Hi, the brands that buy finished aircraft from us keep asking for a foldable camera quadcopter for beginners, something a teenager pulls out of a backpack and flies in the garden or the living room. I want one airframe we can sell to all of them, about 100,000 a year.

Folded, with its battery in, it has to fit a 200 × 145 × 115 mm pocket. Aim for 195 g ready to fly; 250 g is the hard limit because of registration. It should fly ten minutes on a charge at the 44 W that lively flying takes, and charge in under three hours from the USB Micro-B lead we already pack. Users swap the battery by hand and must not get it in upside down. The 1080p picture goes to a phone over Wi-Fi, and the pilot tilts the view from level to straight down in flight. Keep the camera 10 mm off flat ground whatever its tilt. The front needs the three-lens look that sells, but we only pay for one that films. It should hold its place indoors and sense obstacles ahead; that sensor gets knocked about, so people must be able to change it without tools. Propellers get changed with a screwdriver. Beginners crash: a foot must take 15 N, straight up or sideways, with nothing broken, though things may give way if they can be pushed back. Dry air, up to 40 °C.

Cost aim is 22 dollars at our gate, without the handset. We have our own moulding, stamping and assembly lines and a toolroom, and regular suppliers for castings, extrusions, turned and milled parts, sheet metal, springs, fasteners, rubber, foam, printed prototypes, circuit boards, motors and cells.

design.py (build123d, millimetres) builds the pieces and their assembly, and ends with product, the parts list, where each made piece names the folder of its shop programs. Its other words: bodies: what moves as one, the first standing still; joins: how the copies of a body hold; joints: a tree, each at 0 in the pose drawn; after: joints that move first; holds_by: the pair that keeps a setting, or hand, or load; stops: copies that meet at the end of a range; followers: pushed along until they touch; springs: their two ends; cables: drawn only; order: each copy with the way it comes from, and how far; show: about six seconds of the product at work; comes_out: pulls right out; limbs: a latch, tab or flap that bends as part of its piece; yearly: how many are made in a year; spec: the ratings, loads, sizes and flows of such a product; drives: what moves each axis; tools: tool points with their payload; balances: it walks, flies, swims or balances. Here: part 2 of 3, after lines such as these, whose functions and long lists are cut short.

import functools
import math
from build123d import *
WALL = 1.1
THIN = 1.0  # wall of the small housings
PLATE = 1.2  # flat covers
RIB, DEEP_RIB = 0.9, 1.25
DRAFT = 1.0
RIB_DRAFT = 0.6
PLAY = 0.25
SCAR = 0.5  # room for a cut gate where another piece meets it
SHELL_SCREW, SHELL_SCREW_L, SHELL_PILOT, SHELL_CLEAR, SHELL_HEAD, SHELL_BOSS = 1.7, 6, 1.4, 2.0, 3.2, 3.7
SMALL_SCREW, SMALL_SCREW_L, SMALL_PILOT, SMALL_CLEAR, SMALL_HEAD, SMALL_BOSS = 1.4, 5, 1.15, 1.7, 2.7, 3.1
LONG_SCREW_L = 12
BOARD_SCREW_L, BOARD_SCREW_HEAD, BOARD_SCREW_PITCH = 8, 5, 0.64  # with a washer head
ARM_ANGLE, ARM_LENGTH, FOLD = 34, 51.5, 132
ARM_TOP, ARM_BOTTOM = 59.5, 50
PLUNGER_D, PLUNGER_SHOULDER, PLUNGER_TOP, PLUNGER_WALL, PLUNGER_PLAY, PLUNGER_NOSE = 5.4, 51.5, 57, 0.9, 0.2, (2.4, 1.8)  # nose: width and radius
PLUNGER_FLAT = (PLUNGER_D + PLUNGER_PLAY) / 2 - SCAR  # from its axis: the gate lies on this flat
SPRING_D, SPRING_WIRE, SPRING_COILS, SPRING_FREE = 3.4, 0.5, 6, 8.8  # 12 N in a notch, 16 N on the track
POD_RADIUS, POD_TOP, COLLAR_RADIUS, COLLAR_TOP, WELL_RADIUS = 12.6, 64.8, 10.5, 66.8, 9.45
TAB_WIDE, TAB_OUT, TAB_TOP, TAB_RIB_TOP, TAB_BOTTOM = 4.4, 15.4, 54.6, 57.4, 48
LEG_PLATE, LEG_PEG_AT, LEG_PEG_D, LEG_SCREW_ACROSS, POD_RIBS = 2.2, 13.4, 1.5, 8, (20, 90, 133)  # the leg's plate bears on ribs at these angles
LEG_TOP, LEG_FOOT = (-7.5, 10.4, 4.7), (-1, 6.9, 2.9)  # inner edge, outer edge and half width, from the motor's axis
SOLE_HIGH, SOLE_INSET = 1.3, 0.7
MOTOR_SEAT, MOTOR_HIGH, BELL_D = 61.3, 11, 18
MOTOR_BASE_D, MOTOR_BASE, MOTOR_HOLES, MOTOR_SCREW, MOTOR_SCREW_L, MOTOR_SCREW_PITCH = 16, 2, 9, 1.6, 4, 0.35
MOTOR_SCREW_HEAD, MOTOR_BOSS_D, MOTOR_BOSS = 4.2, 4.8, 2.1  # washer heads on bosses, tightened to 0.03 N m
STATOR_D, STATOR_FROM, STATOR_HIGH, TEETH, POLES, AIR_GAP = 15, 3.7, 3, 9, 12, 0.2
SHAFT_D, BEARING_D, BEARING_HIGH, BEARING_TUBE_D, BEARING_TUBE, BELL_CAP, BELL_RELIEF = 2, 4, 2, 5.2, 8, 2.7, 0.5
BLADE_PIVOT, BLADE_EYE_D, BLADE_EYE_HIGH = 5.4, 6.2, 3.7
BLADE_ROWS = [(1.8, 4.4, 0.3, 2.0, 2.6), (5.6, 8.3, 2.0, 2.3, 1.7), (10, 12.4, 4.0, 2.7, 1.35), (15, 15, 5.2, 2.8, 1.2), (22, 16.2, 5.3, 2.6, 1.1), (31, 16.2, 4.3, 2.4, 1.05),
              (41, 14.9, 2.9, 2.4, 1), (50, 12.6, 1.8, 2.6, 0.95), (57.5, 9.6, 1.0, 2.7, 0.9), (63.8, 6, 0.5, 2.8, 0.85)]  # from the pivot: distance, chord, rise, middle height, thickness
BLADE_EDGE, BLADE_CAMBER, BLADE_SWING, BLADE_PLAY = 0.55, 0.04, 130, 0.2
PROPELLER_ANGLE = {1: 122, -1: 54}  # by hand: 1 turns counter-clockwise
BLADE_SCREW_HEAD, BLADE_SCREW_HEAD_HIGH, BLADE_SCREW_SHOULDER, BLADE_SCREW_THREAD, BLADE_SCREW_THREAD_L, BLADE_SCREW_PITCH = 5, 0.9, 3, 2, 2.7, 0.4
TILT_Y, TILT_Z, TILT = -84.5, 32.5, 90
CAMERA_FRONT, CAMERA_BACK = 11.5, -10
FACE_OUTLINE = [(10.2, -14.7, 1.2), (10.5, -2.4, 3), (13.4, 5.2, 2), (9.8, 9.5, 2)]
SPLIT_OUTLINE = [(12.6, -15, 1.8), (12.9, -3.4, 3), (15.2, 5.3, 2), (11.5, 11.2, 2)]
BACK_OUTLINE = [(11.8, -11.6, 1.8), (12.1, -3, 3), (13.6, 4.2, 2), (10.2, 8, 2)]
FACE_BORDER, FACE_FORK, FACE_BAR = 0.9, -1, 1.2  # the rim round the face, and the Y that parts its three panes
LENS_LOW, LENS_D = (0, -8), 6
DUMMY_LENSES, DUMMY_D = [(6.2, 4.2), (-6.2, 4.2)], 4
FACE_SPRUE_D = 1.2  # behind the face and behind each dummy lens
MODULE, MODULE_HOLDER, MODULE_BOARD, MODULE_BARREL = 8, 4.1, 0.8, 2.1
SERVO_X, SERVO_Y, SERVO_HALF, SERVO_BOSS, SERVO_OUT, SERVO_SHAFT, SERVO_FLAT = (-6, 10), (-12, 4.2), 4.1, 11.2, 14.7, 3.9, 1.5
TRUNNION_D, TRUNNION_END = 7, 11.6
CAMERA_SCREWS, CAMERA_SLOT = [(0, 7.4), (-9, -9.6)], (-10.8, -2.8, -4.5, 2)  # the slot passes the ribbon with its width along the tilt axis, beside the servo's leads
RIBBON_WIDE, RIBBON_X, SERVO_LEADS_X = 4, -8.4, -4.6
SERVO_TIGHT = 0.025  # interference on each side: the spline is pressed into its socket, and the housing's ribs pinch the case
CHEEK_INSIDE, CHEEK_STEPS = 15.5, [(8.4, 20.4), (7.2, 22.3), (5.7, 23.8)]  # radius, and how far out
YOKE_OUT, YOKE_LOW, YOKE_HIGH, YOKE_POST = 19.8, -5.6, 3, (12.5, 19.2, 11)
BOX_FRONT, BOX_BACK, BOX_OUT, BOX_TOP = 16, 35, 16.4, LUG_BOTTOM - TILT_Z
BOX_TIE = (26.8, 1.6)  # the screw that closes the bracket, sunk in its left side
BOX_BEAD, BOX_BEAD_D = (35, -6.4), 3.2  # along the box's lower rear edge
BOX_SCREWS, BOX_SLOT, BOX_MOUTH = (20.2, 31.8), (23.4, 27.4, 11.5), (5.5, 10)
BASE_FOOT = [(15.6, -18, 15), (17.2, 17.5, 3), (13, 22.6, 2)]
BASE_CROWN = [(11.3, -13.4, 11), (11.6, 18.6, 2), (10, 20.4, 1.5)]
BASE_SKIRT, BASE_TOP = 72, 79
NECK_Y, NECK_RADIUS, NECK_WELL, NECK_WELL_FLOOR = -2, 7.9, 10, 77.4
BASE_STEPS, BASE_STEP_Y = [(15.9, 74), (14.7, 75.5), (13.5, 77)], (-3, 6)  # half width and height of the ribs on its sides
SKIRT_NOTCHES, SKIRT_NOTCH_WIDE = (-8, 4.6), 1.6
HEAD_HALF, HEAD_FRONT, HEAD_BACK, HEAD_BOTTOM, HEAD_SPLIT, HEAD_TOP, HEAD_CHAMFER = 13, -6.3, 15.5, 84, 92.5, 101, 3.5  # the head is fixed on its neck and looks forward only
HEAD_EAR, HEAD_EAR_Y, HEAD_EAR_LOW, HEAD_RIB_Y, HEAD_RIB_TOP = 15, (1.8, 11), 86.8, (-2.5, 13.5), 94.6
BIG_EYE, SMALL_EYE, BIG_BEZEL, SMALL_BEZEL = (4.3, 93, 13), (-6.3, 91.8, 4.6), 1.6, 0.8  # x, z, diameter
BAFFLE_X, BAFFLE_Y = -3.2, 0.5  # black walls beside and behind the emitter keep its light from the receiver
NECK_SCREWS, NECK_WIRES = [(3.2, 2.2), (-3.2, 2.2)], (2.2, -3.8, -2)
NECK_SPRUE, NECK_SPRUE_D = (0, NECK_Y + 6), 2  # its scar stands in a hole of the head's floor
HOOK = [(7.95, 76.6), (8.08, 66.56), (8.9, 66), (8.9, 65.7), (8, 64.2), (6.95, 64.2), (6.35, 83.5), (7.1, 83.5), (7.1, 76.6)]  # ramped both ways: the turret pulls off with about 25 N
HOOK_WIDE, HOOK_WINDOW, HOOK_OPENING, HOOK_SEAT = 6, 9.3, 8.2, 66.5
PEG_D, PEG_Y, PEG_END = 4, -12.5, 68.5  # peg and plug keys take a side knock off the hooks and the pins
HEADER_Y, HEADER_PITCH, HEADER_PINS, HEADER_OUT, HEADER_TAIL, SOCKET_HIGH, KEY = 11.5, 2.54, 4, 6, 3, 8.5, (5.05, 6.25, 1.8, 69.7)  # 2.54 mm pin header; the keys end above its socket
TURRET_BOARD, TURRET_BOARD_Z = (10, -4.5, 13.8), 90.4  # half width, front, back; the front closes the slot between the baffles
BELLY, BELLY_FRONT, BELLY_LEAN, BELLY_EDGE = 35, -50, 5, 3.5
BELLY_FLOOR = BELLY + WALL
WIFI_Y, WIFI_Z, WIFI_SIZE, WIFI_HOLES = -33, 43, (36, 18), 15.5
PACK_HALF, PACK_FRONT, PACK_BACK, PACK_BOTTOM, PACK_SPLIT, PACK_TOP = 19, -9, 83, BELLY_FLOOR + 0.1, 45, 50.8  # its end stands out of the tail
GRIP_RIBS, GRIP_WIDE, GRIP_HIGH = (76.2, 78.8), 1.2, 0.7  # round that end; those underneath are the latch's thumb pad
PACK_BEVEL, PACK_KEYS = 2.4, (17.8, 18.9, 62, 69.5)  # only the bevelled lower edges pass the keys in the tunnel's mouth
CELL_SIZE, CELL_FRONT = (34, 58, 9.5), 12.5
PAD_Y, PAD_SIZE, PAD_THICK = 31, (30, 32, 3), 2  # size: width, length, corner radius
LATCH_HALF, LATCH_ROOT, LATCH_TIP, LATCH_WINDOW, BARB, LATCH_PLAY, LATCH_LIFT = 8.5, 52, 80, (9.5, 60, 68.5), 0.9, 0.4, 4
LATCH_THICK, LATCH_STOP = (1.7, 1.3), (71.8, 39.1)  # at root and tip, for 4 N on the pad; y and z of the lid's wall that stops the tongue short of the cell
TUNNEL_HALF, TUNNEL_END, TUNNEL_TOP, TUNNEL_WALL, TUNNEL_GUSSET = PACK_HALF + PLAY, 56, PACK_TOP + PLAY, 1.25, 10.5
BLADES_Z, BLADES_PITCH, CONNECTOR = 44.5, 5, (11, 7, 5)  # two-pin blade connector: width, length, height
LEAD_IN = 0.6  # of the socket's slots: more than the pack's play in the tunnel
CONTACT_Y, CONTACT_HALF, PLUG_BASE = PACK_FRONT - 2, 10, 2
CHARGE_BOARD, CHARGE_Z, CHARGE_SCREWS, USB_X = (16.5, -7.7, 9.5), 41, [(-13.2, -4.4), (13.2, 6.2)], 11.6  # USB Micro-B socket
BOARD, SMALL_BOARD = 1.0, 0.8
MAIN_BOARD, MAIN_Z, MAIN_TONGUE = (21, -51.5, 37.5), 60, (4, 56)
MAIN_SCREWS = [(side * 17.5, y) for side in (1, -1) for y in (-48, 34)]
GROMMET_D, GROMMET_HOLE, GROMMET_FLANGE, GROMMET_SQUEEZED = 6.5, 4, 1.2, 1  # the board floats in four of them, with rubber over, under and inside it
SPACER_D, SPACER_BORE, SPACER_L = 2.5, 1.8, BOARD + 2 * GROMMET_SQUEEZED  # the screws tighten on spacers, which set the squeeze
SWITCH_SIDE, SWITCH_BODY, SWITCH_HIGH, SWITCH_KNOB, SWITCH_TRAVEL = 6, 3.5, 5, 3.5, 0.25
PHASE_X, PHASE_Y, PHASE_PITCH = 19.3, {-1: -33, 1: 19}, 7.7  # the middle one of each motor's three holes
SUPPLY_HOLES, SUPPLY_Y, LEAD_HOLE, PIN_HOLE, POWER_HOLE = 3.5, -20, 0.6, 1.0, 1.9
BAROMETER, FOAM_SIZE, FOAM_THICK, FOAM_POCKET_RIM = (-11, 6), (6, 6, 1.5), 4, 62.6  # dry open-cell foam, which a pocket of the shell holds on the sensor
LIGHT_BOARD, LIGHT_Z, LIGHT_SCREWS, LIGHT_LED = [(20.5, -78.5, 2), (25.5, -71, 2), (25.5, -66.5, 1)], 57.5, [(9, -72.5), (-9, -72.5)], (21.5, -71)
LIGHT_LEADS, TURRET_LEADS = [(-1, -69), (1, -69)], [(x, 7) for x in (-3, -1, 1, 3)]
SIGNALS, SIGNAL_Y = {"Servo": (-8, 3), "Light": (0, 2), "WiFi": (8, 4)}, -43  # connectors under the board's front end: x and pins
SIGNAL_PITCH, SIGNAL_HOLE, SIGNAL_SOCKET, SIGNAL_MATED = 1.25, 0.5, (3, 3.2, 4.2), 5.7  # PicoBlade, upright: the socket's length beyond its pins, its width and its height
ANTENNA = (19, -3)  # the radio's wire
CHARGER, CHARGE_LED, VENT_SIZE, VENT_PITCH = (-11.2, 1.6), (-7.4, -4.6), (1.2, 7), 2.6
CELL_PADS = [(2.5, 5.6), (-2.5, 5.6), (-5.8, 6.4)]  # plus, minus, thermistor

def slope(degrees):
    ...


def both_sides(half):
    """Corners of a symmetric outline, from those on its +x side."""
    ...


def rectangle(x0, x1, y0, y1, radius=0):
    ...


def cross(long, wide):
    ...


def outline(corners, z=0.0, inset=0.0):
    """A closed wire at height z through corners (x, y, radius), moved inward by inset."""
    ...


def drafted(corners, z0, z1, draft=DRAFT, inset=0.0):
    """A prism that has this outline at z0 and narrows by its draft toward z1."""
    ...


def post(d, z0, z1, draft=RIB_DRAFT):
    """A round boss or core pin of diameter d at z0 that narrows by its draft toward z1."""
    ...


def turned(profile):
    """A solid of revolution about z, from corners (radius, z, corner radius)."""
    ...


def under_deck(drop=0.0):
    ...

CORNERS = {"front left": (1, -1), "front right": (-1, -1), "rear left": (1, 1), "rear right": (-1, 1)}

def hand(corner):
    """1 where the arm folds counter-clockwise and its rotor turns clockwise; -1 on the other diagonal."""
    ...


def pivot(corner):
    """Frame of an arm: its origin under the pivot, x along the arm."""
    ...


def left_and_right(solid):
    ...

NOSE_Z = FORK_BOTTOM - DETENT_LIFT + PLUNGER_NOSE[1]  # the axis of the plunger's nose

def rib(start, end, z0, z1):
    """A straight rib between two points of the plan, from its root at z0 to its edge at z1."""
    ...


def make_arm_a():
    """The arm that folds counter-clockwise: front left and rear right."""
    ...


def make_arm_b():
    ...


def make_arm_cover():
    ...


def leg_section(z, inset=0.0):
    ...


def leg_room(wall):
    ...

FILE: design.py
def make_leg():
    plate = POD_RADIUS - WALL - 0.2
    with BuildPart() as leg:
        add(Solid.make_loft([leg_section(SOLE_HIGH), leg_section(ARM_BOTTOM)], ruled=True))
        add(Solid.make_loft([leg_section(0, SOLE_INSET), leg_section(SOLE_HIGH, SOLE_INSET)], ruled=True))
        add(drafted(rectangle(LEG_TOP[1] - 2, TAB_OUT - 0.2, -TAB_WIDE / 2 + 0.1, TAB_WIDE / 2 - 0.1, 1.4), ARM_BOTTOM, TAB_BOTTOM, 5))
        with BuildSketch(Plane.XY.offset(ARM_BOTTOM)):
            Circle(plate)
            split(bisect_by=Plane.YZ.offset(SCAR - plate))  # the gate lies on this flat
            with GridLocations(0, 2 * LEG_SCREW_ACROSS, 1, 2):
                Circle(SHELL_CLEAR / 2, mode=Mode.SUBTRACT)
        extrude(amount=LEG_PLATE, taper=DRAFT)
        with Locations((LEG_PEG_AT, 0)):
            add(turned([(0, ARM_BOTTOM), (LEG_PEG_D / 2, ARM_BOTTOM), (LEG_PEG_D / 2, ARM_BOTTOM + 2), (LEG_PEG_D / 2 - 0.3, ARM_BOTTOM + 2.3), (0, ARM_BOTTOM + 2.3)]))
        add(leg_room(THIN), mode=Mode.SUBTRACT)
    return leg.part


SPRING_SEAT = PLUNGER_SHOULDER + PLUNGER_WALL
SPRING_FITTED = ARM_TOP - WALL - SPRING_SEAT


def make_detent_plunger():
    """A cup for the spring. Its nose is a barrel, which bears on the track along a line."""
    (wide, radius), outside = PLUNGER_NOSE, PLUNGER_D / 2
    with BuildPart() as plunger:
        with BuildSketch(Plane.YZ):
            with Locations((0, NOSE_Z)):
                Circle(radius)
                Rectangle(2 * radius, PLUNGER_SHOULDER - NOSE_Z, align=(Align.CENTER, Align.MIN))
            split(bisect_by=Plane.XZ.offset(-PLUNGER_SHOULDER), keep=Keep.TOP)
        extrude(amount=wide / 2, both=True)
        add(turned([(0, PLUNGER_SHOULDER), (outside, PLUNGER_SHOULDER), (outside - 0.05, PLUNGER_TOP, 0.3), (outside - PLUNGER_WALL, PLUNGER_TOP), (outside - PLUNGER_WALL - 0.05, SPRING_SEAT), (0, SPRING_SEAT)]))
        add(drafted(rectangle(PLUNGER_FLAT, PLUNGER_D, -outside, outside), PLUNGER_SHOULDER, PLUNGER_TOP, -RIB_DRAFT), mode=Mode.SUBTRACT)
    return plunger.part


def make_detent_spring():
    """The room that the coil takes when fitted."""
    with BuildPart() as spring:
        with BuildSketch():
            Circle(SPRING_D / 2)
            Circle(SPRING_D / 2 - SPRING_WIRE, mode=Mode.SUBTRACT)
        extrude(amount=SPRING_FITTED)
    return spring.part


def camber(row, s):
    """A point of the blade's mean surface; s runs from -1 at the trailing edge to 1 at the leading edge."""
    distance, chord, rise, middle, _ = row
    return Vector(distance, s * chord / 2, middle + rise * s / 2 + BLADE_CAMBER * chord * (0.5 - s * s))


def blade_section(row):
    half = lambda s: Vector(0, 0, (BLADE_EDGE + (row[4] - BLADE_EDGE) * (1 - s**4) * (1 + 0.15 * s)) / 2)
    up, down = ([camber(row, s) + half(s) * side for s in (-1, -0.7, -0.35, 0, 0.35, 0.7, 1)] for side in (1, -1))
    return Wire([Edge.make_spline(up), Edge.make_line(up[-1], down[-1]), Edge.make_spline(down[::-1]), Edge.make_line(down[0], up[0])])


def make_blade_a():
    """The blade that turns counter-clockwise."""
    eye, bore = BLADE_EYE_D / 2, (BLADE_SCREW_SHOULDER + BLADE_PLAY) / 2
    with BuildPart() as blade:
        add(Solid.make_loft([blade_section(row) for row in BLADE_ROWS]))
        add(turned([(bore, 0), (eye, 0, 0.5), (eye, BLADE_EYE_HIGH, 0.5), (bore, BLADE_EYE_HIGH)]))
    return blade.part


def make_blade_b():
    with BuildPart() as blade:
        add(make_blade_a().mirror(Plane.XZ))
    return blade.part


BLADE_SCREW_GRIP = BLADE_EYE_HIGH + BLADE_PLAY
BLADE_SCREW_TOP = BLADE_SCREW_GRIP + BLADE_SCREW_HEAD_HIGH
BLADE_SCREW_BLANK = BLADE_SCREW_THREAD - 0.65 * BLADE_SCREW_PITCH
CROSS_LONG, CROSS_WIDE, CROSS_DEEP = 2.2, 0.6, 0.8


def blade_screw_profile(thread):
    """With a shank of this diameter; the shoulder seats on the bell at z = 0."""
    head, shoulder, neck = BLADE_SCREW_HEAD / 2, BLADE_SCREW_SHOULDER / 2, BLADE_SCREW_BLANK / 2
    shank = [(0, -BLADE_SCREW_THREAD_L), (neck - 0.1, -BLADE_SCREW_THREAD_L), (thread / 2, 0.25 - BLADE_SCREW_THREAD_L), (thread / 2, -BLADE_SCREW_PITCH), (neck, -BLADE_SCREW_PITCH / 2), (neck, 0)]
    return [*shank, (shoulder, 0), (shoulder, BLADE_SCREW_GRIP), (head, BLADE_SCREW_GRIP), (head, BLADE_SCREW_TOP - 0.25), (head - 0.25, BLADE_SCREW_TOP), (0, BLADE_SCREW_TOP)]


def make_blade_screw():
    with BuildPart() as screw:
        add(turned(blade_screw_profile(BLADE_SCREW_THREAD)))
        with BuildSketch(Plane.XY.offset(BLADE_SCREW_TOP)):
            Polygon(*cross(CROSS_LONG, CROSS_WIDE), align=None)
        extrude(amount=-CROSS_DEEP, mode=Mode.SUBTRACT)
    return screw.part


# The camera's pieces are drawn about the tilt axis, with x across, y up and z forward.
def camera_body(end, wall=0.0):
    """One half of the housing, from the split to its front (end > 0) or its back, less this wall."""
    far, z = (FACE_OUTLINE, CAMERA_FRONT - (1 + PLATE / THIN) * wall) if end > 0 else (BACK_OUTLINE, CAMERA_BACK + wall)
    share = z / (CAMERA_FRONT if end > 0 else CAMERA_BACK)
    corners = [tuple(a + (b - a) * share for a, b in zip(near, there)) for near, there in zip(SPLIT_OUTLINE, far)]
    return Solid.make_loft([outline(both_sides(SPLIT_OUTLINE), 0, 1.05 * wall), outline(both_sides(corners), z, 1.05 * wall)], ruled=True)


def trunnion_bores():
    return left_and_right(Plane.YZ * post(TRUNNION_D + 0.3, TRUNNION_END - 0.5, CHEEK_INSIDE + 2, 0))


def servo_cradle(end):
    """Ribs of one half that hold the servo's corners, and between them the camera module."""
    side = MODULE / 2 + 0.1
    with BuildPart() as ribs:
        for low, high in ((-16, SERVO_Y[0] + 4), (SERVO_Y[1] - 1.8, 13)):
            add(left_and_right(drafted(rectangle(side, side + 1.4, low, high), end * CAMERA_FRONT, end * 0.3, RIB_DRAFT)))
        add(camera_body(end, THIN / 2), mode=Mode.INTERSECT)
        add(drafted(rectangle(-8, 8, SERVO_Y[0] - 0.1, SERVO_Y[1] + 0.1), 0, end * (SERVO_HALF - SERVO_TIGHT), RIB_DRAFT), mode=Mode.SUBTRACT)
    return ribs.part


def make_camera_front():
    floor = CAMERA_FRONT - THIN
    with BuildPart() as bosses:
        with Locations(*CAMERA_SCREWS):
            add(post(SMALL_BOSS + 0.2, CAMERA_FRONT, 0))
        add(camera_body(1, THIN / 2), mode=Mode.INTERSECT)
    with BuildPart() as front:
        add(camera_body(1))
        add(camera_body(1, THIN), mode=Mode.SUBTRACT)
        add([servo_cradle(1), bosses.part])
        add(drafted(both_sides(FACE_OUTLINE), CAMERA_FRONT, floor, 0, FACE_BORDER), mode=Mode.SUBTRACT)
        add(trunnion_bores(), mode=Mode.SUBTRACT)
        with Locations(*CAMERA_SCREWS):
            add(post(SMALL_PILOT, 0, SMALL_SCREW_L), mode=Mode.SUBTRACT)
        with BuildSketch(Plane.XY.offset(floor)):
            with Locations(LENS_LOW):
                Circle(LENS_D / 2 + 0.1)
        extrude(amount=-PLATE, mode=Mode.SUBTRACT)
        with Locations((0, 0), *DUMMY_LENSES):  # pockets for the scars of their sprues
            add(post(FACE_SPRUE_D + 2 * SCAR, floor, floor - SCAR, 15), mode=Mode.SUBTRACT)
    return front.part


CAMERA_HEAD = -1.2


def camera_counterbores(wall=0.0):
    """Pockets for the two screw heads, open to the top and the bottom; grown by this wall."""
    half = SMALL_HEAD / 2 + 0.2 + wall
    return [drafted(rectangle(x - half, x + half, y - math.copysign(half, y), 2.5 * y, half - 0.1), CAMERA_HEAD * (not wall), CAMERA_BACK - 1, -RIB_DRAFT) for x, y in CAMERA_SCREWS]


def make_camera_back():
    with BuildPart() as bosses:
        add(camera_counterbores(WALL))
        add(camera_body(-1, THIN / 2), mode=Mode.INTERSECT)
    with BuildPart() as back:
        add(camera_body(-1))
        add(camera_body(-1, THIN), mode=Mode.SUBTRACT)
        add([servo_cradle(-1), bosses.part])
        add([*trunnion_bores(), *camera_counterbores()], mode=Mode.SUBTRACT)
        with Locations(*CAMERA_SCREWS):
            add(post(SMALL_CLEAR, 0, CAMERA_BACK, 0), mode=Mode.SUBTRACT)
        add(drafted(rectangle(*CAMERA_SLOT, 1), CAMERA_BACK, CAMERA_BACK + THIN, 0), mode=Mode.SUBTRACT)
    return back.part


def dome(d, high, z):
    """A lens of this diameter that stands on the height z."""
    radius = (d * d / 4 + high * high) / (2 * high)
    return Pos(0, 0, z + high - radius) * Solid.make_sphere(radius, angle1=math.degrees(math.asin(1 - high / radius)))


def make_camera_face():
    panes = both_sides(FACE_OUTLINE)
    waist, top = FACE_OUTLINE[1], FACE_OUTLINE[3][1]
    with BuildPart() as face:
        with BuildSketch(Plane.XY.offset(CAMERA_FRONT)):
            Polygon((0, FACE_FORK), (waist[0], waist[1] - 1.6), (waist[0], waist[1] - 1.6 + FACE_BAR), (FACE_BAR / 2, FACE_FORK + FACE_BAR), (FACE_BAR / 2, top), (0, top), align=None)
            mirror(about=Plane.YZ)
        extrude(amount=0.35)
        add(drafted(panes, CAMERA_FRONT, CAMERA_FRONT + 1, 0, FACE_BORDER + 0.1), mode=Mode.INTERSECT)
        add(drafted(panes, CAMERA_FRONT - THIN, CAMERA_FRONT, 0, FACE_BORDER + 0.1))
        for at, d in ((LENS_LOW, LENS_D), *((at, DUMMY_D) for at in DUMMY_LENSES)):
            with Locations(at):
                add(post(d + 1.6, CAMERA_FRONT, CAMERA_FRONT + 0.3, 30))
                add(post(d + 0.2, CAMERA_FRONT - THIN, CAMERA_FRONT + 0.3, 0), mode=Mode.SUBTRACT)
    return face.part


def make_dummy_lens():
    with BuildPart() as lens:
        add([post(DUMMY_D, 0, PLATE, 0), dome(DUMMY_D, 0.4, PLATE)])
    return lens.part


# The bracket's halves are drawn about the tilt axis too, with x rearward, y up and z outward.
def cheek_profile(wall=0.0):
    points, z = [(0, CHEEK_INSIDE)], CHEEK_INSIDE
    for radius, out in CHEEK_STEPS:
        points += [(radius - wall, z), (radius - wall - (out - wall - z) * slope(1.5), out - wall, 0 if wall else 0.5)]
        z = out - wall
    return [*points, (0, z)]


def yoke_plan():
    front, back, top = YOKE_POST
    return [(5, YOKE_LOW), (back, YOKE_LOW, 0.8), (back, top, 0.8), (front + 2, top, 1), (front, YOKE_HIGH, 1), (5, YOKE_HIGH)]


def bracket_box(wall=0.0):
    """The box under the chin. Its front wall leans the other way, as the arm stands over it."""
    lean = (BOX_OUT - wall) * slope(RIB_DRAFT)
    low = rectangle(BOX_FRONT + (1.2 * wall if wall else 0.2), BOX_BACK - wall, YOKE_LOW - 0.3 + wall, BOX_TOP - wall)
    high = rectangle(BOX_FRONT + (1.2 * wall + lean if wall else 0), BOX_BACK - wall - lean, YOKE_LOW - 0.3 + wall + lean, BOX_TOP - wall - lean)
    return Solid.make_loft([outline(low, 0), outline(high, BOX_OUT - wall)], ruled=True)


def bracket_hollows(wall):
    """The rooms in a half of the bracket, and the notches in its walls for screws, driver and cables."""
    arm = drafted(yoke_plan(), CHEEK_INSIDE, YOKE_OUT - wall, inset=wall) & drafted(rectangle(0, BOX_FRONT - 0.1, YOKE_LOW + 2.5 * wall, 20), CHEEK_INSIDE, YOKE_OUT)
    arm -= post(2 * CHEEK_STEPS[0][0], CHEEK_INSIDE, YOKE_OUT, -RIB_DRAFT)
    notches = [drafted(rectangle(BOX_SLOT[0], BOX_SLOT[1], BOX_TOP - 2, BOX_TOP + 2), 0, BOX_SLOT[2]), drafted(rectangle(BOX_FRONT - 2, BOX_FRONT + 2, *BOX_MOUTH), 0, BOX_SLOT[2])]
    for x in BOX_SCREWS:
        notches += [Plane((x, y, 0), z_dir=(0, 1, 0)) * post(d, -2, 2, 0) for y, d in ((BOX_TOP, SHELL_CLEAR), (YOKE_LOW + 0.5, SHELL_HEAD + 0.6))]
    return [turned(cheek_profile(wall)), arm, bracket_box(wall), *notches]


def bracket_half():
    cap = CHEEK_STEPS[-1][1] - THIN
    with BuildPart() as half:
        add(turned(cheek_profile()))
        add(drafted(yoke_plan(), CHEEK_INSIDE, YOKE_OUT))
        add([bracket_box(), Pos(*BOX_BEAD) * post(BOX_BEAD_D, 0, BOX_OUT)])
        add(bracket_hollows(THIN), mode=Mode.SUBTRACT)
        add(post(TRUNNION_D + 0.2, cap, TRUNNION_END))
        add(post(SERVO_SHAFT - 1, TRUNNION_END, cap), mode=Mode.SUBTRACT)
    return half.part


def servo_spline(end, grow=0.0):
    """The servo's output from the trunnion to this end: round, with a flat."""
    return post(SERVO_SHAFT + 2 * grow, TRUNNION_END, end, 0) - drafted(rectangle(-3, 3, SERVO_FLAT + grow, 3), TRUNNION_END, end, 0)


TIE_HEAD = 1.3


def tie_counterbore():
    return Pos(*BOX_TIE) * post(SHELL_HEAD + 0.7, BOX_OUT, TIE_HEAD)


def make_left_bracket():
    with BuildPart() as half:
        add(bracket_half())
        add([servo_spline(SERVO_OUT + 0.2, -SERVO_TIGHT), post(SERVO_SHAFT + 0.7, TRUNNION_END, TRUNNION_END + 0.4, 45)], mode=Mode.SUBTRACT)
        with Locations(BOX_TIE):
            add(post(SHELL_HEAD + 2.7, BOX_OUT - THIN, 0))
            add(post(SHELL_CLEAR, 0, BOX_OUT, 0), mode=Mode.SUBTRACT)
        add(tie_counterbore(), mode=Mode.SUBTRACT)
    return half.part


def make_right_bracket():
    with BuildPart() as half:
        add(bracket_half())
        add(post(TRUNNION_D - 2.2, TRUNNION_END, CHEEK_STEPS[-1][1] - THIN), mode=Mode.SUBTRACT)
        with Locations(BOX_TIE):
            add(post(SHELL_BOSS + 0.1, BOX_OUT - THIN, 0))
            add(post(SHELL_PILOT, 0, SHELL_SCREW_L + 2), mode=Mode.SUBTRACT)
    with BuildPart() as right:
        add(half.part.mirror(Plane.XY))
    return right.part


def base_body(wall=0.0):
    """The turret's base down into the deck, less this wall."""
    foot, crown = both_sides(BASE_FOOT), both_sides(BASE_CROWN)
    return Solid.make_loft([outline(foot, 66, wall - 0.15), outline(foot, BASE_SKIRT - 0.4 * wall, wall), outline(crown, BASE_TOP - wall, 0.6 * wall)], ruled=True)


def base_room(wall):
    with BuildPart() as room:
        add(base_body(wall))
        add(drafted(rectangle(-20, 20, -25, NECK_Y + NECK_WELL + wall), BASE_TOP, NECK_WELL_FLOOR - wall), mode=Mode.SUBTRACT)
        with Locations((0, NECK_Y)):
            add(post(2 * (NECK_RADIUS - wall), BASE_SKIRT, HEAD_BOTTOM - wall))
    return room.part


def hook_windows():
    """Through these the mould reaches the backs of the barbs."""
    (top_x, top), root, crest = HOOK[:3]
    with BuildPart() as window:
        with BuildSketch(Plane.XZ.offset(-NECK_Y)):
            Polygon((top_x - 0.02, top + 1.4), root, crest, (HOOK_WINDOW - 0.2, crest[1]), (HOOK_WINDOW, top + 1.4), align=None)
        extrude(amount=HOOK_WIDE / 2 + 0.1, both=True)
    return left_and_right(window.part)


def skirt_notches():
    return [drafted(rectangle(-20, 20, y - SKIRT_NOTCH_WIDE / 2, y + SKIRT_NOTCH_WIDE / 2), BASE_SKIRT - 2, BASE_SKIRT - 0.2, 3) for y in SKIRT_NOTCHES]


HEADER_Z = MAIN_Z + BOARD + SOCKET_HIGH


def make_turret_base():
    inside, outside, half, tip = KEY
    with BuildPart() as plug:  # a hook, and a key that holds one end of the pin header
        with BuildSketch(Plane.XZ.offset(-NECK_Y)):
            Polygon(*HOOK, align=None)
        extrude(amount=HOOK_WIDE, both=True)
        add(drafted(rectangle(0, 12, NECK_Y - HOOK_WIDE / 2, NECK_Y + HOOK_WIDE / 2), HEAD_BOTTOM, MAIN_Z, RIB_DRAFT), mode=Mode.INTERSECT)
        with Locations((0, HEADER_Y)):
            add(drafted(rectangle(inside, outside, -half, half), BASE_TOP - THIN / 2, tip, RIB_DRAFT))
            add(drafted(rectangle(inside - 0.6, outside, -half, half), BASE_TOP - THIN / 2, HEADER_Z + HEADER_PITCH, RIB_DRAFT))
    with BuildPart() as base:
        add(base_body())
        for half_wide, top in BASE_STEPS:
            add(drafted(rectangle(-half_wide, half_wide, *BASE_STEP_Y), top - 2.1, top, 3))
        with Locations((0, NECK_Y)):
            add(post(2 * NECK_WELL, BASE_TOP, NECK_WELL_FLOOR, 5), mode=Mode.SUBTRACT)
            add(post(2 * NECK_RADIUS, NECK_WELL_FLOOR, HEAD_BOTTOM))
        add(base_room(THIN), mode=Mode.SUBTRACT)
        add([under_deck(-0.02), *skirt_notches()], mode=Mode.SUBTRACT)
        add(left_and_right(plug.part))
        with Locations((0, PEG_Y)):
            add([post(PEG_D, NECK_WELL_FLOOR - THIN / 2, PEG_END + 0.5), post(PEG_D - 0.2, PEG_END + 0.5, PEG_END, 30)])
            add(post(PEG_D - 2.2, PEG_END, NECK_WELL_FLOOR - THIN), mode=Mode.SUBTRACT)
        add(hook_windows(), mode=Mode.SUBTRACT)
        add(neck_holes(), mode=Mode.SUBTRACT)
    return base.part


def neck_holes():
    half, front, back = NECK_WIRES
    return [drafted(rectangle(-half, half, front, back, 0.5), HEAD_BOTTOM - THIN, HEAD_BOTTOM + THIN, 0), *(Pos(*at) * post(SMALL_CLEAR, HEAD_BOTTOM - THIN, TURRET_BOARD_Z, -RIB_DRAFT) for at in NECK_SCREWS)]


def head_section():
    side, flat = HEAD_HALF - 0.1, HEAD_HALF - HEAD_CHAMFER
    return both_sides([(flat, HEAD_BOTTOM, 2.5), (side, HEAD_BOTTOM + HEAD_CHAMFER, 3), (HEAD_HALF, HEAD_SPLIT), (side, HEAD_TOP - HEAD_CHAMFER, 3), (flat, HEAD_TOP, 1.5)])


def head_tube(wall):
    return Plane.XZ * drafted(head_section(), -HEAD_BACK - 1, -HEAD_FRONT + 3, 0, wall)


def head_half(z, wall=0.0):
    """The turret's head from its split toward the height z, less this wall; the room is open at the front."""
    return head_tube(wall) & drafted(rectangle(-20, 20, HEAD_FRONT - 2 * bool(wall), HEAD_BACK - wall), HEAD_SPLIT, z, RIB_DRAFT)


def head_ears(wall=0.0):
    return left_and_right(drafted(rectangle(HEAD_HALF - 3 - 2 * wall, HEAD_EAR, *HEAD_EAR_Y, 1.2), HEAD_SPLIT, HEAD_EAR_LOW + wall, inset=wall))


def baffle(z0, z1):
    """The emitter's two walls, from their root at z0 to the board at z1."""
    side, front, half = -HEAD_HALF + THIN - 0.03, HEAD_FRONT + FACE_LIP + 0.02, DEEP_RIB / 2
    plan = [(side, BAFFLE_Y - half), (BAFFLE_X - half, BAFFLE_Y - half), (BAFFLE_X - half, front), (BAFFLE_X + half, front), (BAFFLE_X + half, BAFFLE_Y + half), (side, BAFFLE_Y + half)]
    return drafted(plan, z0, z1, RIB_DRAFT) & head_tube(THIN / 2)


def make_turret_tray():
    with BuildPart() as tray:
        add([head_half(HEAD_BOTTOM - 1), *head_ears()])
        add([head_half(HEAD_BOTTOM - 1, THIN), *head_ears(THIN)], mode=Mode.SUBTRACT)
        add(baffle(HEAD_BOTTOM, TURRET_BOARD_Z))
        with Locations(*NECK_SCREWS, (0, TURRET_BOARD[2] - 2.5)):
            add(post(SMALL_CLEAR + 2.3, HEAD_BOTTOM + THIN / 2, TURRET_BOARD_Z))  # the board lies on these
        with Locations((0, TURRET_BOARD[2] - 2.5)):
            add(post(SMALL_CLEAR, TURRET_BOARD_Z, HEAD_BOTTOM + THIN), mode=Mode.SUBTRACT)
        add([*neck_holes(), Pos(*NECK_SPRUE) * post(NECK_SPRUE_D + SCAR, HEAD_BOTTOM, HEAD_BOTTOM + THIN, 0)], mode=Mode.SUBTRACT)
    return tray.part


def make_turret_lid():
    with BuildPart() as lid:
        add(head_half(HEAD_TOP + 1))
        add(left_and_right(drafted(rectangle(HEAD_HALF - 1.5, HEAD_EAR, *HEAD_RIB_Y, 1), HEAD_SPLIT, HEAD_RIB_TOP, 8)))
        add(head_half(HEAD_TOP + 1, THIN), mode=Mode.SUBTRACT)
        add(baffle(HEAD_TOP, TURRET_BOARD_Z + SMALL_BOARD + 0.05))
        with Locations(*NECK_SCREWS):
            add(post(SMALL_BOSS + 0.2, HEAD_TOP - THIN / 2, TURRET_BOARD_Z + SMALL_BOARD))
            add(post(SMALL_PILOT, TURRET_BOARD_Z, HEAD_BOTTOM + LONG_SCREW_L), mode=Mode.SUBTRACT)
    return lid.part


# The turret's face and windows are drawn with y up and z forward from the head's front.
FACE_THICK, FACE_LIP = PLATE, 1.6


def make_turret_face():
    with BuildPart() as face:
        add(drafted(head_section(), 0, FACE_THICK, 12))
        add(drafted(head_section(), 0, -FACE_LIP, 0, THIN + 0.12))
        add(drafted(head_section(), 0, -FACE_LIP, 0, THIN + WALL + 0.12), mode=Mode.SUBTRACT)
        add(drafted(rectangle(BAFFLE_X - WALL / 2, BAFFLE_X + WALL / 2, HEAD_BOTTOM + THIN + 0.5, HEAD_TOP - THIN - 0.5), 0, -FACE_LIP, 0))  # parts the two windows
        for (x, z, d), bezel in ((BIG_EYE, BIG_BEZEL), (SMALL_EYE, SMALL_BEZEL)):
            with Locations((x, z)):
                add(post(d, FACE_THICK, FACE_THICK + 0.6, 15))
                add(post(d - 2 * bezel, 0, FACE_THICK + 0.6, -10), mode=Mode.SUBTRACT)
    return face.part


def eye_lens(eye, bezel):
    clear = eye[2] - 2 * bezel - 0.2
    return [post(clear, 0, 0.7, 0), dome(clear, eye[2] / 9, 0.7)]


def make_turret_window():
    """The receiver's."""
    with BuildPart() as window:
        add(drafted(head_section(), 0, -THIN, 0, THIN + WALL + 0.25))
        add(drafted(rectangle(-HEAD_HALF, BAFFLE_X + WALL, HEAD_BOTTOM, HEAD_TOP), 0, -THIN, 0), mode=Mode.SUBTRACT)
        with Locations(BIG_EYE[:2]):
            add(eye_lens(BIG_EYE, BIG_BEZEL))
            add([post(BIG_EYE[2] - 5.6, -THIN, 0.1, 0), dome(BIG_EYE[2] - 5.6, 0.8, 0.1)], mode=Mode.SUBTRACT)
    return window.part


def make_emitter_window():
    with BuildPart() as window:
        add([post(SMALL_EYE[2], 0, -THIN, 0), *eye_lens(SMALL_EYE, SMALL_BEZEL)])
    return window.part


def pack_plan():
    return both_sides([(PACK_HALF, PACK_FRONT, 2), (PACK_HALF, PACK_BACK, 2.5)])


def pack_bevels(wall=0.0):
    """What the bevels take off the tray's lower edges, grown by this wall."""
    foot = PACK_HALF - PACK_BEVEL - wall * math.sqrt(2)
    with BuildPart() as bevel:
        with BuildSketch(Plane.XZ):
            Polygon((foot, PACK_BOTTOM), (foot + 6, PACK_BOTTOM), (foot + 6, PACK_BOTTOM + 6), align=None)
        extrude(amount=PACK_BACK + 1, both=True)
    return left_and_right(bevel.part)


def tray_room(wall):
    return drafted(pack_plan(), PACK_SPLIT, PACK_BOTTOM + wall, inset=wall).cut(*pack_bevels(wall))


def grip_ribs(half, z0, z1):
    return [drafted(rectangle(-half, half, y - GRIP_WIDE / 2, y + GRIP_WIDE / 2), z0, z1, RIB_DRAFT) for y in GRIP_RIBS]


def pack_notches():
    """Openings in the pack's front for the blade connector and the USB Micro-B socket."""
    top, wide = CHARGE_Z + BOARD, CONNECTOR[0] / 2 + 0.15
    return [drafted(rectangle(-wide, wide, PACK_FRONT - 2, PACK_FRONT + 1.5), top - 0.1, top + CONNECTOR[2] + 0.15, 0),
            drafted(rectangle(USB_X - 4.1, USB_X + 4.1, PACK_FRONT - 2, PACK_FRONT + 1.5), top - 0.1, PACK_SPLIT, 0)]


def pack_vents(z):
    """Slots over and under the charger, through a wall from the height z upward."""
    with BuildPart() as vents:
        with BuildSketch(Plane.XY.offset(z)):
            with Locations(CHARGER):
                with GridLocations(VENT_PITCH, 0, 3, 1):
                    RectangleRounded(*VENT_SIZE, 0.5)
        extrude(amount=THIN)
    return vents.part


def make_battery_tray():
    floor, catch, (at_root, at_tip) = PACK_BOTTOM + THIN, LATCH_WINDOW[2] - LATCH_PLAY, (PACK_BOTTOM + thick for thick in LATCH_THICK)
    with BuildPart() as tray:
        add(drafted(pack_plan(), PACK_SPLIT, PACK_BOTTOM))
        chamfer(tray.edges().group_by(Axis.Z)[0], 0.5)
        add(grip_ribs(PACK_HALF + GRIP_HIGH, PACK_SPLIT, PACK_BOTTOM + PACK_BEVEL + 1))
        add([*pack_bevels(), tray_room(THIN), *pack_notches(), pack_vents(PACK_BOTTOM)], mode=Mode.SUBTRACT)
        with BuildSketch(Plane.XY.offset(PACK_BOTTOM)):  # the slot that frees the latch's tongue
            with Locations((0, LATCH_ROOT)):
                Rectangle(2 * LATCH_HALF + 2.2, LATCH_TIP - LATCH_ROOT + 1.1, align=(Align.CENTER, Align.MIN))
                Rectangle(2 * LATCH_HALF, LATCH_TIP - LATCH_ROOT, align=(Align.CENTER, Align.MIN), mode=Mode.SUBTRACT)
        extrude(amount=THIN, mode=Mode.SUBTRACT)
        with BuildSketch(Plane.YZ):
            Polygon((LATCH_ROOT - 4.5, floor), (LATCH_TIP, floor), (LATCH_TIP, at_tip), (catch, at_tip), (LATCH_ROOT - 1, at_root), align=None)
        extrude(amount=LATCH_HALF, both=True)
        with BuildSketch(Plane.YZ):
            Polygon((catch - 7, PACK_BOTTOM), (catch - 1, PACK_BOTTOM - BARB), (catch, PACK_BOTTOM - BARB), (catch, PACK_BOTTOM), align=None)
        extrude(amount=LATCH_HALF - 0.5, both=True)
        add(grip_ribs(LATCH_HALF - 0.5, PACK_BOTTOM, BELLY))
        with Locations(*CHARGE_SCREWS):
            add(post(SMALL_BOSS + 0.1, floor, CHARGE_Z))
            add(post(SMALL_PILOT, CHARGE_Z, floor), mode=Mode.SUBTRACT)
        with Locations((0, 1)):
            add(drafted(rectangle(-6, 6, -WALL / 2, WALL / 2), floor, CHARGE_Z, RIB_DRAFT))  # backs the board near its blade connector
        add(left_and_right(drafted(rectangle(PACK_HALF - 6, PACK_HALF - THIN + 0.05, CELL_FRONT - 1 - DEEP_RIB, CELL_FRONT - 1), floor, PACK_SPLIT + 1.5, RIB_DRAFT)))  # keep the cell back, and locate the lid
    return tray.part

def make_battery_lid():
    with BuildPart() as lid:
        add(drafted(pack_plan(), PACK_SPLIT, PACK_TOP))
        chamfer(lid.edges().group_by(Axis.Z)[-1], 0.5)
        add(grip_ribs(PACK_HALF + GRIP_HIGH, PACK_SPLIT, PACK_TOP + GRIP_HIGH))
        add(drafted(pack_plan(), PACK_SPLIT, PACK_TOP - THIN, inset=THIN), mode=Mode.SUBTRACT)
        add([pack_notches()[0], pack_vents(PACK_TOP - THIN), Pos(*CHARGE_LED) * post(3, PACK_TOP, PACK_TOP - THIN, 0)], mode=Mode.SUBTRACT)
        with Locations(*[(x, PACK_BACK - THIN) for x in (-8, 8)]):  # these reach down into the tray
            add(drafted(rectangle(-1.5, 1.5, -1.3, 0.03), PACK_TOP - THIN, PACK_SPLIT - 1.5, RIB_DRAFT))
        add(rib((-LATCH_HALF - 4, LATCH_STOP[0]), (LATCH_HALF + 4, LATCH_STOP[0]), PACK_TOP - THIN, LATCH_STOP[1]))
    return lid.part


def make_cell_pad():
    with BuildPart() as pad:
        with BuildSketch():
            RectangleRounded(*PAD_SIZE)
        extrude(amount=PAD_THICK)
    return pad.part


def make_barometer_foam():
    with BuildPart() as foam:
        with BuildSketch():
            RectangleRounded(*FOAM_SIZE)
        extrude(amount=FOAM_THICK)
    return foam.part


# Bare circuit boards
def header_places(y=0.0):
    return [((k - (HEADER_PINS - 1) / 2) * HEADER_PITCH, y) for k in range(HEADER_PINS)]


def phase_places(corner):
    return [(corner[0] * PHASE_X, PHASE_Y[corner[1]] + corner[1] * k * PHASE_PITCH) for k in (1, 0, -1)]


def signal_places(name):
    x, pins = SIGNALS[name]
    return [(x + (k - (pins - 1) / 2) * SIGNAL_PITCH, SIGNAL_Y) for k in range(pins)]


def blade_places(y):
    return [(side * BLADES_PITCH / 2, y) for side in (1, -1)]


def bare_board(plan, thick, *holes):
    with BuildPart() as board:
        with BuildSketch():
            add(Face(outline(plan)))
            for d, places in holes:
                with Locations(*places):
                    Circle(d / 2, mode=Mode.SUBTRACT)
        extrude(amount=thick)
    return board.part


MAIN_PLAN = both_sides([(MAIN_BOARD[0], MAIN_BOARD[1], 2), (MAIN_BOARD[0], MAIN_BOARD[2], 2), (MAIN_TONGUE[0], MAIN_BOARD[2], 1.5), (*MAIN_TONGUE, 2)])
LIGHT_PLAN = both_sides(LIGHT_BOARD)
TURRET_PLAN = rectangle(-TURRET_BOARD[0], *TURRET_BOARD, 1)
CHARGE_PLAN = rectangle(-CHARGE_BOARD[0], *CHARGE_BOARD, 1)
CONTACT_PLAN = rectangle(-CONTACT_HALF, CONTACT_HALF, BELLY_FLOOR + 0.05 - BLADES_Z, TUNNEL_TOP - PLAY - BLADES_Z, 1)
SUPPLY_PLACES = [(side * SUPPLY_HOLES, SUPPLY_Y) for side in (1, -1)]
CONTACT_LEADS = [(side * (CONTACT_HALF - 3.4), 3) for side in (1, -1)]
SOCKET_TAILS = blade_places(PACK_FRONT + CONNECTOR[1] - 1.5)


def make_main_board():
    phases = [place for corner in CORNERS.values() for place in phase_places(corner)]
    signals = [place for name in SIGNALS for place in signal_places(name)]
    return bare_board(MAIN_PLAN, BOARD, (GROMMET_HOLE, MAIN_SCREWS), (PIN_HOLE, header_places(HEADER_Y) + phases), (POWER_HOLE, SUPPLY_PLACES), (LEAD_HOLE, [ANTENNA]), (SIGNAL_HOLE, signals))


def make_light_board():
    return bare_board(LIGHT_PLAN, SMALL_BOARD, (SMALL_CLEAR, LIGHT_SCREWS), (LEAD_HOLE, LIGHT_LEADS))


def make_turret_board():
    return bare_board(TURRET_PLAN, SMALL_BOARD, (SMALL_CLEAR, NECK_SCREWS), (LEAD_HOLE, TURRET_LEADS))


def make_charge_board():
    return bare_board(CHARGE_PLAN, BOARD, (SMALL_CLEAR, CHARGE_SCREWS), (POWER_HOLE, SOCKET_TAILS + CELL_PADS[:2]), (LEAD_HOLE, CELL_PADS[2:]))


def make_contact_board():
    return bare_board(CONTACT_PLAN, BOARD, (POWER_HOLE, blade_places(0) + CONTACT_LEADS))


def make_motor_base():
    with BuildPart() as base:
        with BuildSketch():
            Circle(MOTOR_BASE_D / 2)
            with PolarLocations(MOTOR_BASE_D / 2, 4):
                Circle(3, mode=Mode.SUBTRACT)
            with PolarLocations(MOTOR_HOLES / 2, 4, 45):
                Circle(MOTOR_SCREW / 2, mode=Mode.SUBTRACT)
        extrude(amount=MOTOR_BASE)
        add(post(BEARING_TUBE_D, 0, BEARING_TUBE, 0))
        add(post(BEARING_D - 0.8, 0, BEARING_TUBE, 0), mode=Mode.SUBTRACT)
        add([post(BEARING_D, 0, BEARING_HIGH, 0), post(BEARING_D, BEARING_TUBE, BEARING_TUBE - BEARING_HIGH, 0)], mode=Mode.SUBTRACT)
    return base.part


def make_motor_bearing():
    with BuildPart() as bearing:
        add(turned([(SHAFT_D / 2 + 0.03, 0), (BEARING_D / 2, 0, 0.15), (BEARING_D / 2, BEARING_HIGH, 0.15), (SHAFT_D / 2 + 0.03, BEARING_HIGH)]))
    return bearing.part


def make_motor_stator():
    with BuildPart() as stator:
        with BuildSketch(Plane.XY.offset(STATOR_FROM)):
            Circle(STATOR_D / 2)
            Circle(STATOR_D / 2 - 0.6, mode=Mode.SUBTRACT)
            with PolarLocations(STATOR_D / 2, TEETH):
                Rectangle(3, 1.1, mode=Mode.SUBTRACT)
            with PolarLocations(STATOR_D / 4 + 1.2, TEETH, 180):
                Rectangle(STATOR_D / 2 - 2.9, 1.2)
            Circle(BEARING_TUBE_D / 2 + 1)
            Circle(BEARING_TUBE_D / 2, mode=Mode.SUBTRACT)
        extrude(amount=STATOR_HIGH)
    return stator.part


COIL_OVER = 1.1


def make_motor_windings():
    inner, outer = BEARING_TUBE_D / 2 + 1.4, STATOR_D / 2 - 0.8
    with BuildPart() as coil:
        for at, wide in ((inner, 2.6), (outer, 3.8)):
            with BuildSketch(Plane.YZ.offset(at)):
                with Locations((0, STATOR_FROM + STATOR_HIGH / 2)):
                    RectangleRounded(wide, STATOR_HIGH + 2 * COIL_OVER, 1)
        loft(ruled=True)
    with BuildPart() as windings:
        with PolarLocations(0, TEETH, 180):
            add(coil.part)
        add(turned(rectangle(inner + 0.3, inner + 1.1, STATOR_FROM - COIL_OVER - 0.3, STATOR_FROM - COIL_OVER + 0.2)))  # the wires from coil to coil
        add(make_motor_stator(), mode=Mode.SUBTRACT)
    return windings.part


BELL_BORE = BELL_D / 2 - 0.6


def make_motor_bell():
    cap = MOTOR_HIGH - BELL_CAP
    with BuildPart() as bell:
        add(turned([(BELL_BORE, STATOR_FROM - 0.7), (BELL_D / 2, STATOR_FROM - 0.7), (BELL_D / 2, MOTOR_HIGH - 0.5), (BELL_D / 2 - 0.5, MOTOR_HIGH), (SHAFT_D / 2, MOTOR_HIGH),
                    (SHAFT_D / 2, BEARING_TUBE + 0.05), (SHAFT_D / 2 + 0.5, BEARING_TUBE + 0.05), (SHAFT_D / 2 + 0.5, cap), (BELL_BORE, cap)]))
        with BuildSketch(Plane.XY.offset(cap)):
            Circle(BELL_D / 2 - 1.2)
            Circle(3.2, mode=Mode.SUBTRACT)
            Rectangle(BELL_D, BLADE_SCREW_SHOULDER + 0.8, mode=Mode.SUBTRACT)
            for angle in (62, -62):
                Rectangle(BELL_D, 1.7, rotation=angle, mode=Mode.SUBTRACT)
            with GridLocations(2 * BLADE_PIVOT, 0, 2, 1):
                Circle(BLADE_SCREW_THREAD / 2)
        extrude(amount=BELL_CAP, mode=Mode.SUBTRACT)
        with GridLocations(2 * BLADE_PIVOT, 0, 2, 1):
            add(post(BLADE_SCREW_THREAD + 0.2, MOTOR_HIGH, MOTOR_HIGH - BELL_RELIEF, 0), mode=Mode.SUBTRACT)
    return bell.part


def make_motor_magnets():
    with BuildPart() as magnets:
        with BuildSketch(Plane.XY.offset(STATOR_FROM - 0.3)):
            Circle(BELL_BORE)
            Circle(STATOR_D / 2 + AIR_GAP, mode=Mode.SUBTRACT)
            with PolarLocations(STATOR_D / 2 + AIR_GAP, POLES):
                Rectangle(1, 0.5, mode=Mode.SUBTRACT)
        extrude(amount=STATOR_HIGH + 0.6)
    return magnets.part


def make_motor_shaft():
    """With its retaining clip."""
    with BuildPart() as shaft:
        add([post(SHAFT_D, -0.9, MOTOR_HIGH - 0.8, 0), post(SHAFT_D + 1.4, -0.05, -0.45, 0)])
    return shaft.part


def make_servo_case():
    with BuildPart() as case:
        with BuildSketch():
            add(Face(outline(rectangle(*SERVO_X, *SERVO_Y, 0.6))))
        extrude(amount=SERVO_HALF, both=True)
        add(Plane.YZ * post(SERVO_SHAFT + 3, SERVO_X[1], SERVO_BOSS, 0))
        add(Plane.YZ * post(SERVO_SHAFT + 0.1, SERVO_BOSS - 3, SERVO_BOSS, 0), mode=Mode.SUBTRACT)
    return case.part


def make_servo_output():
    with BuildPart() as output:
        add(post(SERVO_SHAFT, SERVO_BOSS - 2.95, TRUNNION_END, 0))
        add(servo_spline(SERVO_OUT))
    return output.part


def make_camera_module():
    """It looks along z; the front of its lens holder lies on z = 0."""
    with BuildPart() as module:
        Box(MODULE - 0.3, MODULE - 0.3, MODULE_HOLDER, align=(Align.CENTER, Align.CENTER, Align.MAX))
        with Locations((0, 0, -MODULE_HOLDER - MODULE_BOARD / 2)):
            Box(MODULE, MODULE, MODULE_BOARD)
        add(post(LENS_D, 0, MODULE_BARREL, 0))
        add(post(LENS_D - 2, MODULE_BARREL, MODULE_BARREL - 0.6, 55), mode=Mode.SUBTRACT)
    return module.part


WIFI_CAN, WIFI_SOCKETS = (18, 10, 1.8), [(RIBBON_X, -1), (7.5, -1), (0, 1)]  # for the camera's ribbon, the lead to the main board and the flow camera's ribbon: x, and which edge


def make_wifi_module():
    with BuildPart() as module:
        with BuildSketch():
            RectangleRounded(*WIFI_SIZE, 1)
            with GridLocations(2 * WIFI_HOLES, 0, 2, 1):
                Circle(SMALL_CLEAR / 2, mode=Mode.SUBTRACT)
        extrude(amount=SMALL_BOARD)
        with Locations((0, 0, SMALL_BOARD + WIFI_CAN[2] / 2)):
            Box(*WIFI_CAN)
        with Locations(*[(x, edge * (WIFI_SIZE[1] / 2 - 1.6), SMALL_BOARD + 0.9) for x, edge in WIFI_SOCKETS]):
            Box(RIBBON_WIDE + 2, 3, 1.8)
    return module.part


def make_cell():
    with BuildPart() as cell:
        Box(*CELL_SIZE, align=(Align.CENTER, Align.MIN, Align.MIN))
        fillet(cell.edges().filter_by(Axis.Y), 2.5)
        chamfer(cell.faces().sort_by(Axis.Y)[-1].edges(), 0.6)
    return cell.part


PLUG_BLADE, POWER_TAIL = (0.6, 3, 5), 1.6


def make_battery_plug():
    """It stands on z = 0, with its blades along z."""
    blade, tip = rectangle(-PLUG_BLADE[0] / 2, PLUG_BLADE[0] / 2, -PLUG_BLADE[1] / 2, PLUG_BLADE[1] / 2), PLUG_BASE + PLUG_BLADE[2]
    with BuildPart() as plug:
        Box(CONNECTOR[0] - 0.4, CONNECTOR[2] - 0.4, PLUG_BASE, align=(Align.CENTER, Align.CENTER, Align.MIN))
        with Locations(*blade_places(0)):
            add([drafted(blade, PLUG_BASE, tip - LEAD_IN, 0), drafted(blade, tip - LEAD_IN, tip, 20)])
            add(post(POWER_TAIL, 0, -BOARD - 1, 0))
    return plug.part


def make_battery_socket():
    wide, high = PLUG_BLADE[0] + 0.06, PLUG_BLADE[1] + 0.3
    with BuildPart() as socket:
        with Locations((0, PACK_FRONT + 0.05, 0)):
            Box(*CONNECTOR, align=(Align.CENTER, Align.MIN, Align.MIN))
        with Locations(*[(x, y, CONNECTOR[2] / 2) for x, y in blade_places(PACK_FRONT)]):
            Box(wide, 2 * PLUG_BLADE[2] + 0.6, high, mode=Mode.SUBTRACT)
        for x, y in blade_places(PACK_FRONT):
            with BuildSketch(Plane.XZ.offset(-y)):
                with Locations((x, CONNECTOR[2] / 2)):
                    Rectangle(wide + 2 * LEAD_IN, high + 2 * LEAD_IN)
            extrude(amount=-LEAD_IN / slope(25), taper=25, mode=Mode.SUBTRACT)
        with Locations(*SOCKET_TAILS):
            add(post(POWER_TAIL, 0, -BOARD - 1, 0))
    return socket.part


def make_switch_body():
    side = SWITCH_SIDE / 2
    leg = [(side - 0.3, 1), (side - 0.3, 1.3), (side + 0.7, 1.3), (side + 0.7, 0.3), (side + 1.5, 0.3), (side + 1.5, 0), (side + 0.4, 0), (side + 0.4, 1)]
    with BuildPart() as body:
        Box(SWITCH_SIDE, SWITCH_SIDE, SWITCH_BODY - 0.4, align=(Align.CENTER, Align.CENTER, Align.MIN))
        with Locations((0, 0, SWITCH_BODY - 0.2)):
            Box(SWITCH_SIDE - 0.3, SWITCH_SIDE - 0.3, 0.4)  # the steel cover
        with GridLocations(0.76 * SWITCH_SIDE, 0.76 * SWITCH_SIDE, 2, 2):
            add(post(0.14 * SWITCH_SIDE, SWITCH_BODY, SWITCH_BODY + 0.2, 0))
        add(post(SWITCH_KNOB + 0.2, SWITCH_BODY, SWITCH_BODY - 1.3, 0), mode=Mode.SUBTRACT)
        for y in (-2.25, 2.25):
            with BuildSketch(Plane.XZ.offset(y)):
                Polygon(*leg[::-1], align=None)
                mirror(about=Plane.YZ)
            extrude(amount=0.35, both=True)
    return body.part


def make_switch_knob():
    with BuildPart() as knob:
        add(post(SWITCH_KNOB, SWITCH_BODY - 0.8, SWITCH_HIGH, 0))
        chamfer(knob.edges().group_by(Axis.Z)[-1], 0.15)
    return knob.part


def along_header():
    return GridLocations(0, HEADER_PITCH, 1, HEADER_PINS)


def make_header_pins():
    with BuildPart() as pins:
        with BuildSketch(Plane.XY.offset(-HEADER_TAIL)):
            with along_header():
                Rectangle(0.64, 0.64)
        extrude(amount=HEADER_TAIL + HEADER_PITCH + HEADER_OUT)
    return pins.part


def make_header_bar():
    with BuildPart() as bar:
        with BuildSketch():
            Rectangle(HEADER_PITCH, HEADER_PINS * HEADER_PITCH)
            with GridLocations(HEADER_PITCH, HEADER_PITCH, 2, HEADER_PINS - 1):
                Rectangle(HEADER_PITCH / 4, HEADER_PITCH / 4, rotation=45, mode=Mode.SUBTRACT)
        extrude(amount=HEADER_PITCH)
        add(make_header_pins(), mode=Mode.SUBTRACT)
    return bar.part


def make_socket_strip():
    with BuildPart() as strip:
        Box(2.5, HEADER_PINS * HEADER_PITCH, SOCKET_HIGH, align=(Align.CENTER, Align.CENTER, Align.MIN))
        for side, deep, taper in ((0.9, HEADER_OUT + 0.5, 0), (1.35, 0.27, 45)):
            with BuildSketch(Plane.XY.offset(SOCKET_HIGH)):
                with along_header():
                    Rectangle(side, side)
            extrude(amount=-deep, taper=taper, mode=Mode.SUBTRACT)
    return strip.part


def make_socket_contacts():
    with BuildPart() as contacts:
        with along_header():
            Box(0.25, 0.6, HEADER_TAIL, align=(Align.CENTER, Align.CENTER, Align.MAX))
    return contacts.part


def make_signal_connector(pins):
    """The socket with its plug in it; it stands on z = 0."""
    long, wide, high = SIGNAL_SOCKET
    with BuildPart() as connector:
        Box((pins - 1) * SIGNAL_PITCH + long, wide, high, align=(Align.CENTER, Align.CENTER, Align.MIN))
        Box((pins - 1) * SIGNAL_PITCH + long - 1, wide - 0.8, SIGNAL_MATED, align=(Align.CENTER, Align.CENTER, Align.MIN))
        with GridLocations(SIGNAL_PITCH, 0, pins, 1):
            add(post(SIGNAL_HOLE - 0.1, 0, -BOARD - 1, 0))
    return connector.part


def make_grommet():
    """Before it is squeezed; the board's top lies on z = 0."""
    with BuildPart() as grommet:
        with Locations((0, 0, GROMMET_FLANGE / 2), (0, 0, -BOARD - GROMMET_FLANGE / 2)):
            Cylinder(GROMMET_D / 2, GROMMET_FLANGE)
        fillet(grommet.edges(), 0.4 * GROMMET_FLANGE)
        with Locations((0, 0, -BOARD / 2)):
            Cylinder(GROMMET_HOLE / 2, BOARD)
            Cylinder(SPACER_D / 2, BOARD + 2 * GROMMET_FLANGE, mode=Mode.SUBTRACT)
        fillet(grommet.edges().filter_by(GeomType.CIRCLE).filter_by(lambda edge: abs(edge.radius - SPACER_D / 2) < 0.01), 0.2 * GROMMET_FLANGE)
    return grommet.part


def make_spacer():
    with BuildPart() as spacer:
        add(turned(rectangle(SPACER_BORE / 2, SPACER_D / 2, 0, SPACER_L)))
    return spacer.part


def pan_head_screw(d, length, head, high, point):
    with BuildPart() as screw:
        add(turned([(0, -length), (d * (0.1 if point > d / 2 else 0.38), -length), (d / 2, point - length), (d / 2, 0), (head / 2, 0), (head / 2, high, 0.5 * high), (0, high)]))
        with BuildSketch(Plane.XY.offset(high)):
            Polygon(*cross(0.5 * head, 0.13 * head), align=None)
        extrude(amount=-0.6 * high, mode=Mode.SUBTRACT)
    return screw.part


def make_tapping_screw(d, length, head):
    return pan_head_screw(d, length, head, 0.83 * d, 0.8 * d)


def washer_head_screw(d, length, washer, point):
    with BuildPart() as screw:
        add([pan_head_screw(d, length, 1.9 * d, 0.85 * d, point), post(washer, 0, 0.4, 0)])
    return screw.part


def make_motor_screw():
    return washer_head_screw(MOTOR_SCREW, MOTOR_SCREW_L, MOTOR_SCREW_HEAD, 0.2)


def make_board_screw():
    return washer_head_screw(SHELL_SCREW, BOARD_SCREW_L, BOARD_SCREW_HEAD, 0.8 * SHELL_SCREW)


# Places
ARMS = [pivot(corner) for corner in CORNERS.values()]
HANDS = [hand(corner) for corner in CORNERS.values()]
MOTORS = [arm * Pos(ARM_LENGTH, 0, MOTOR_SEAT) for arm in ARMS]
BELLS = [Location(motor.position, (0, 0, PROPELLER_ANGLE[-way])) for motor, way in zip(MOTORS, HANDS)]
BLADES = [bell * Rot(0, 0, angle) * Pos(BLADE_PIVOT, 0, MOTOR_HIGH) for bell in BELLS for angle in (0, 180)]
CAMERA = Location((0, TILT_Y, TILT_Z), (90, 0, 0))
BRACKET = Pos(0, TILT_Y, TILT_Z) * Location(Plane.YZ)
TURRET_FRONT = Location((0, HEAD_FRONT, 0), (90, 0, 0))
CONTACT = Location((0, CONTACT_Y - BOARD, BLADES_Z), (90, 180, 0))
MAIN_TOP = MAIN_Z + BOARD
TURRET_PLUG = Location((0, HEADER_Y, HEADER_Z + HEADER_PITCH), (180, 0, 90))
TURRET_SOCKET = Location((0, HEADER_Y, MAIN_TOP), (0, 0, 90))
UPWARD = Rot(180, 0, 0)  # a screw that is driven from below
CONNECTORS = {name: Pos(x, SIGNAL_Y, MAIN_Z) * UPWARD for name, (x, _) in SIGNALS.items()}

if __name__ == "__main__":
    arm_a, arm_b, arm_cover, leg, spring, plunger = make_arm_a(), make_arm_b(), make_arm_cover(), make_leg(), make_detent_spring(), make_detent_plunger()
    base, bearing, stator, windings, bell, magnets, shaft = make_motor_base(), make_motor_bearing(), make_motor_stator(), make_motor_windings(), make_motor_bell(), make_motor_magnets(), make_motor_shaft()
    blade_a, blade_b, blade_screw, motor_screw, grommet, module = make_blade_a(), make_blade_b(), make_blade_screw(), make_motor_screw(), make_grommet(), make_camera_module()
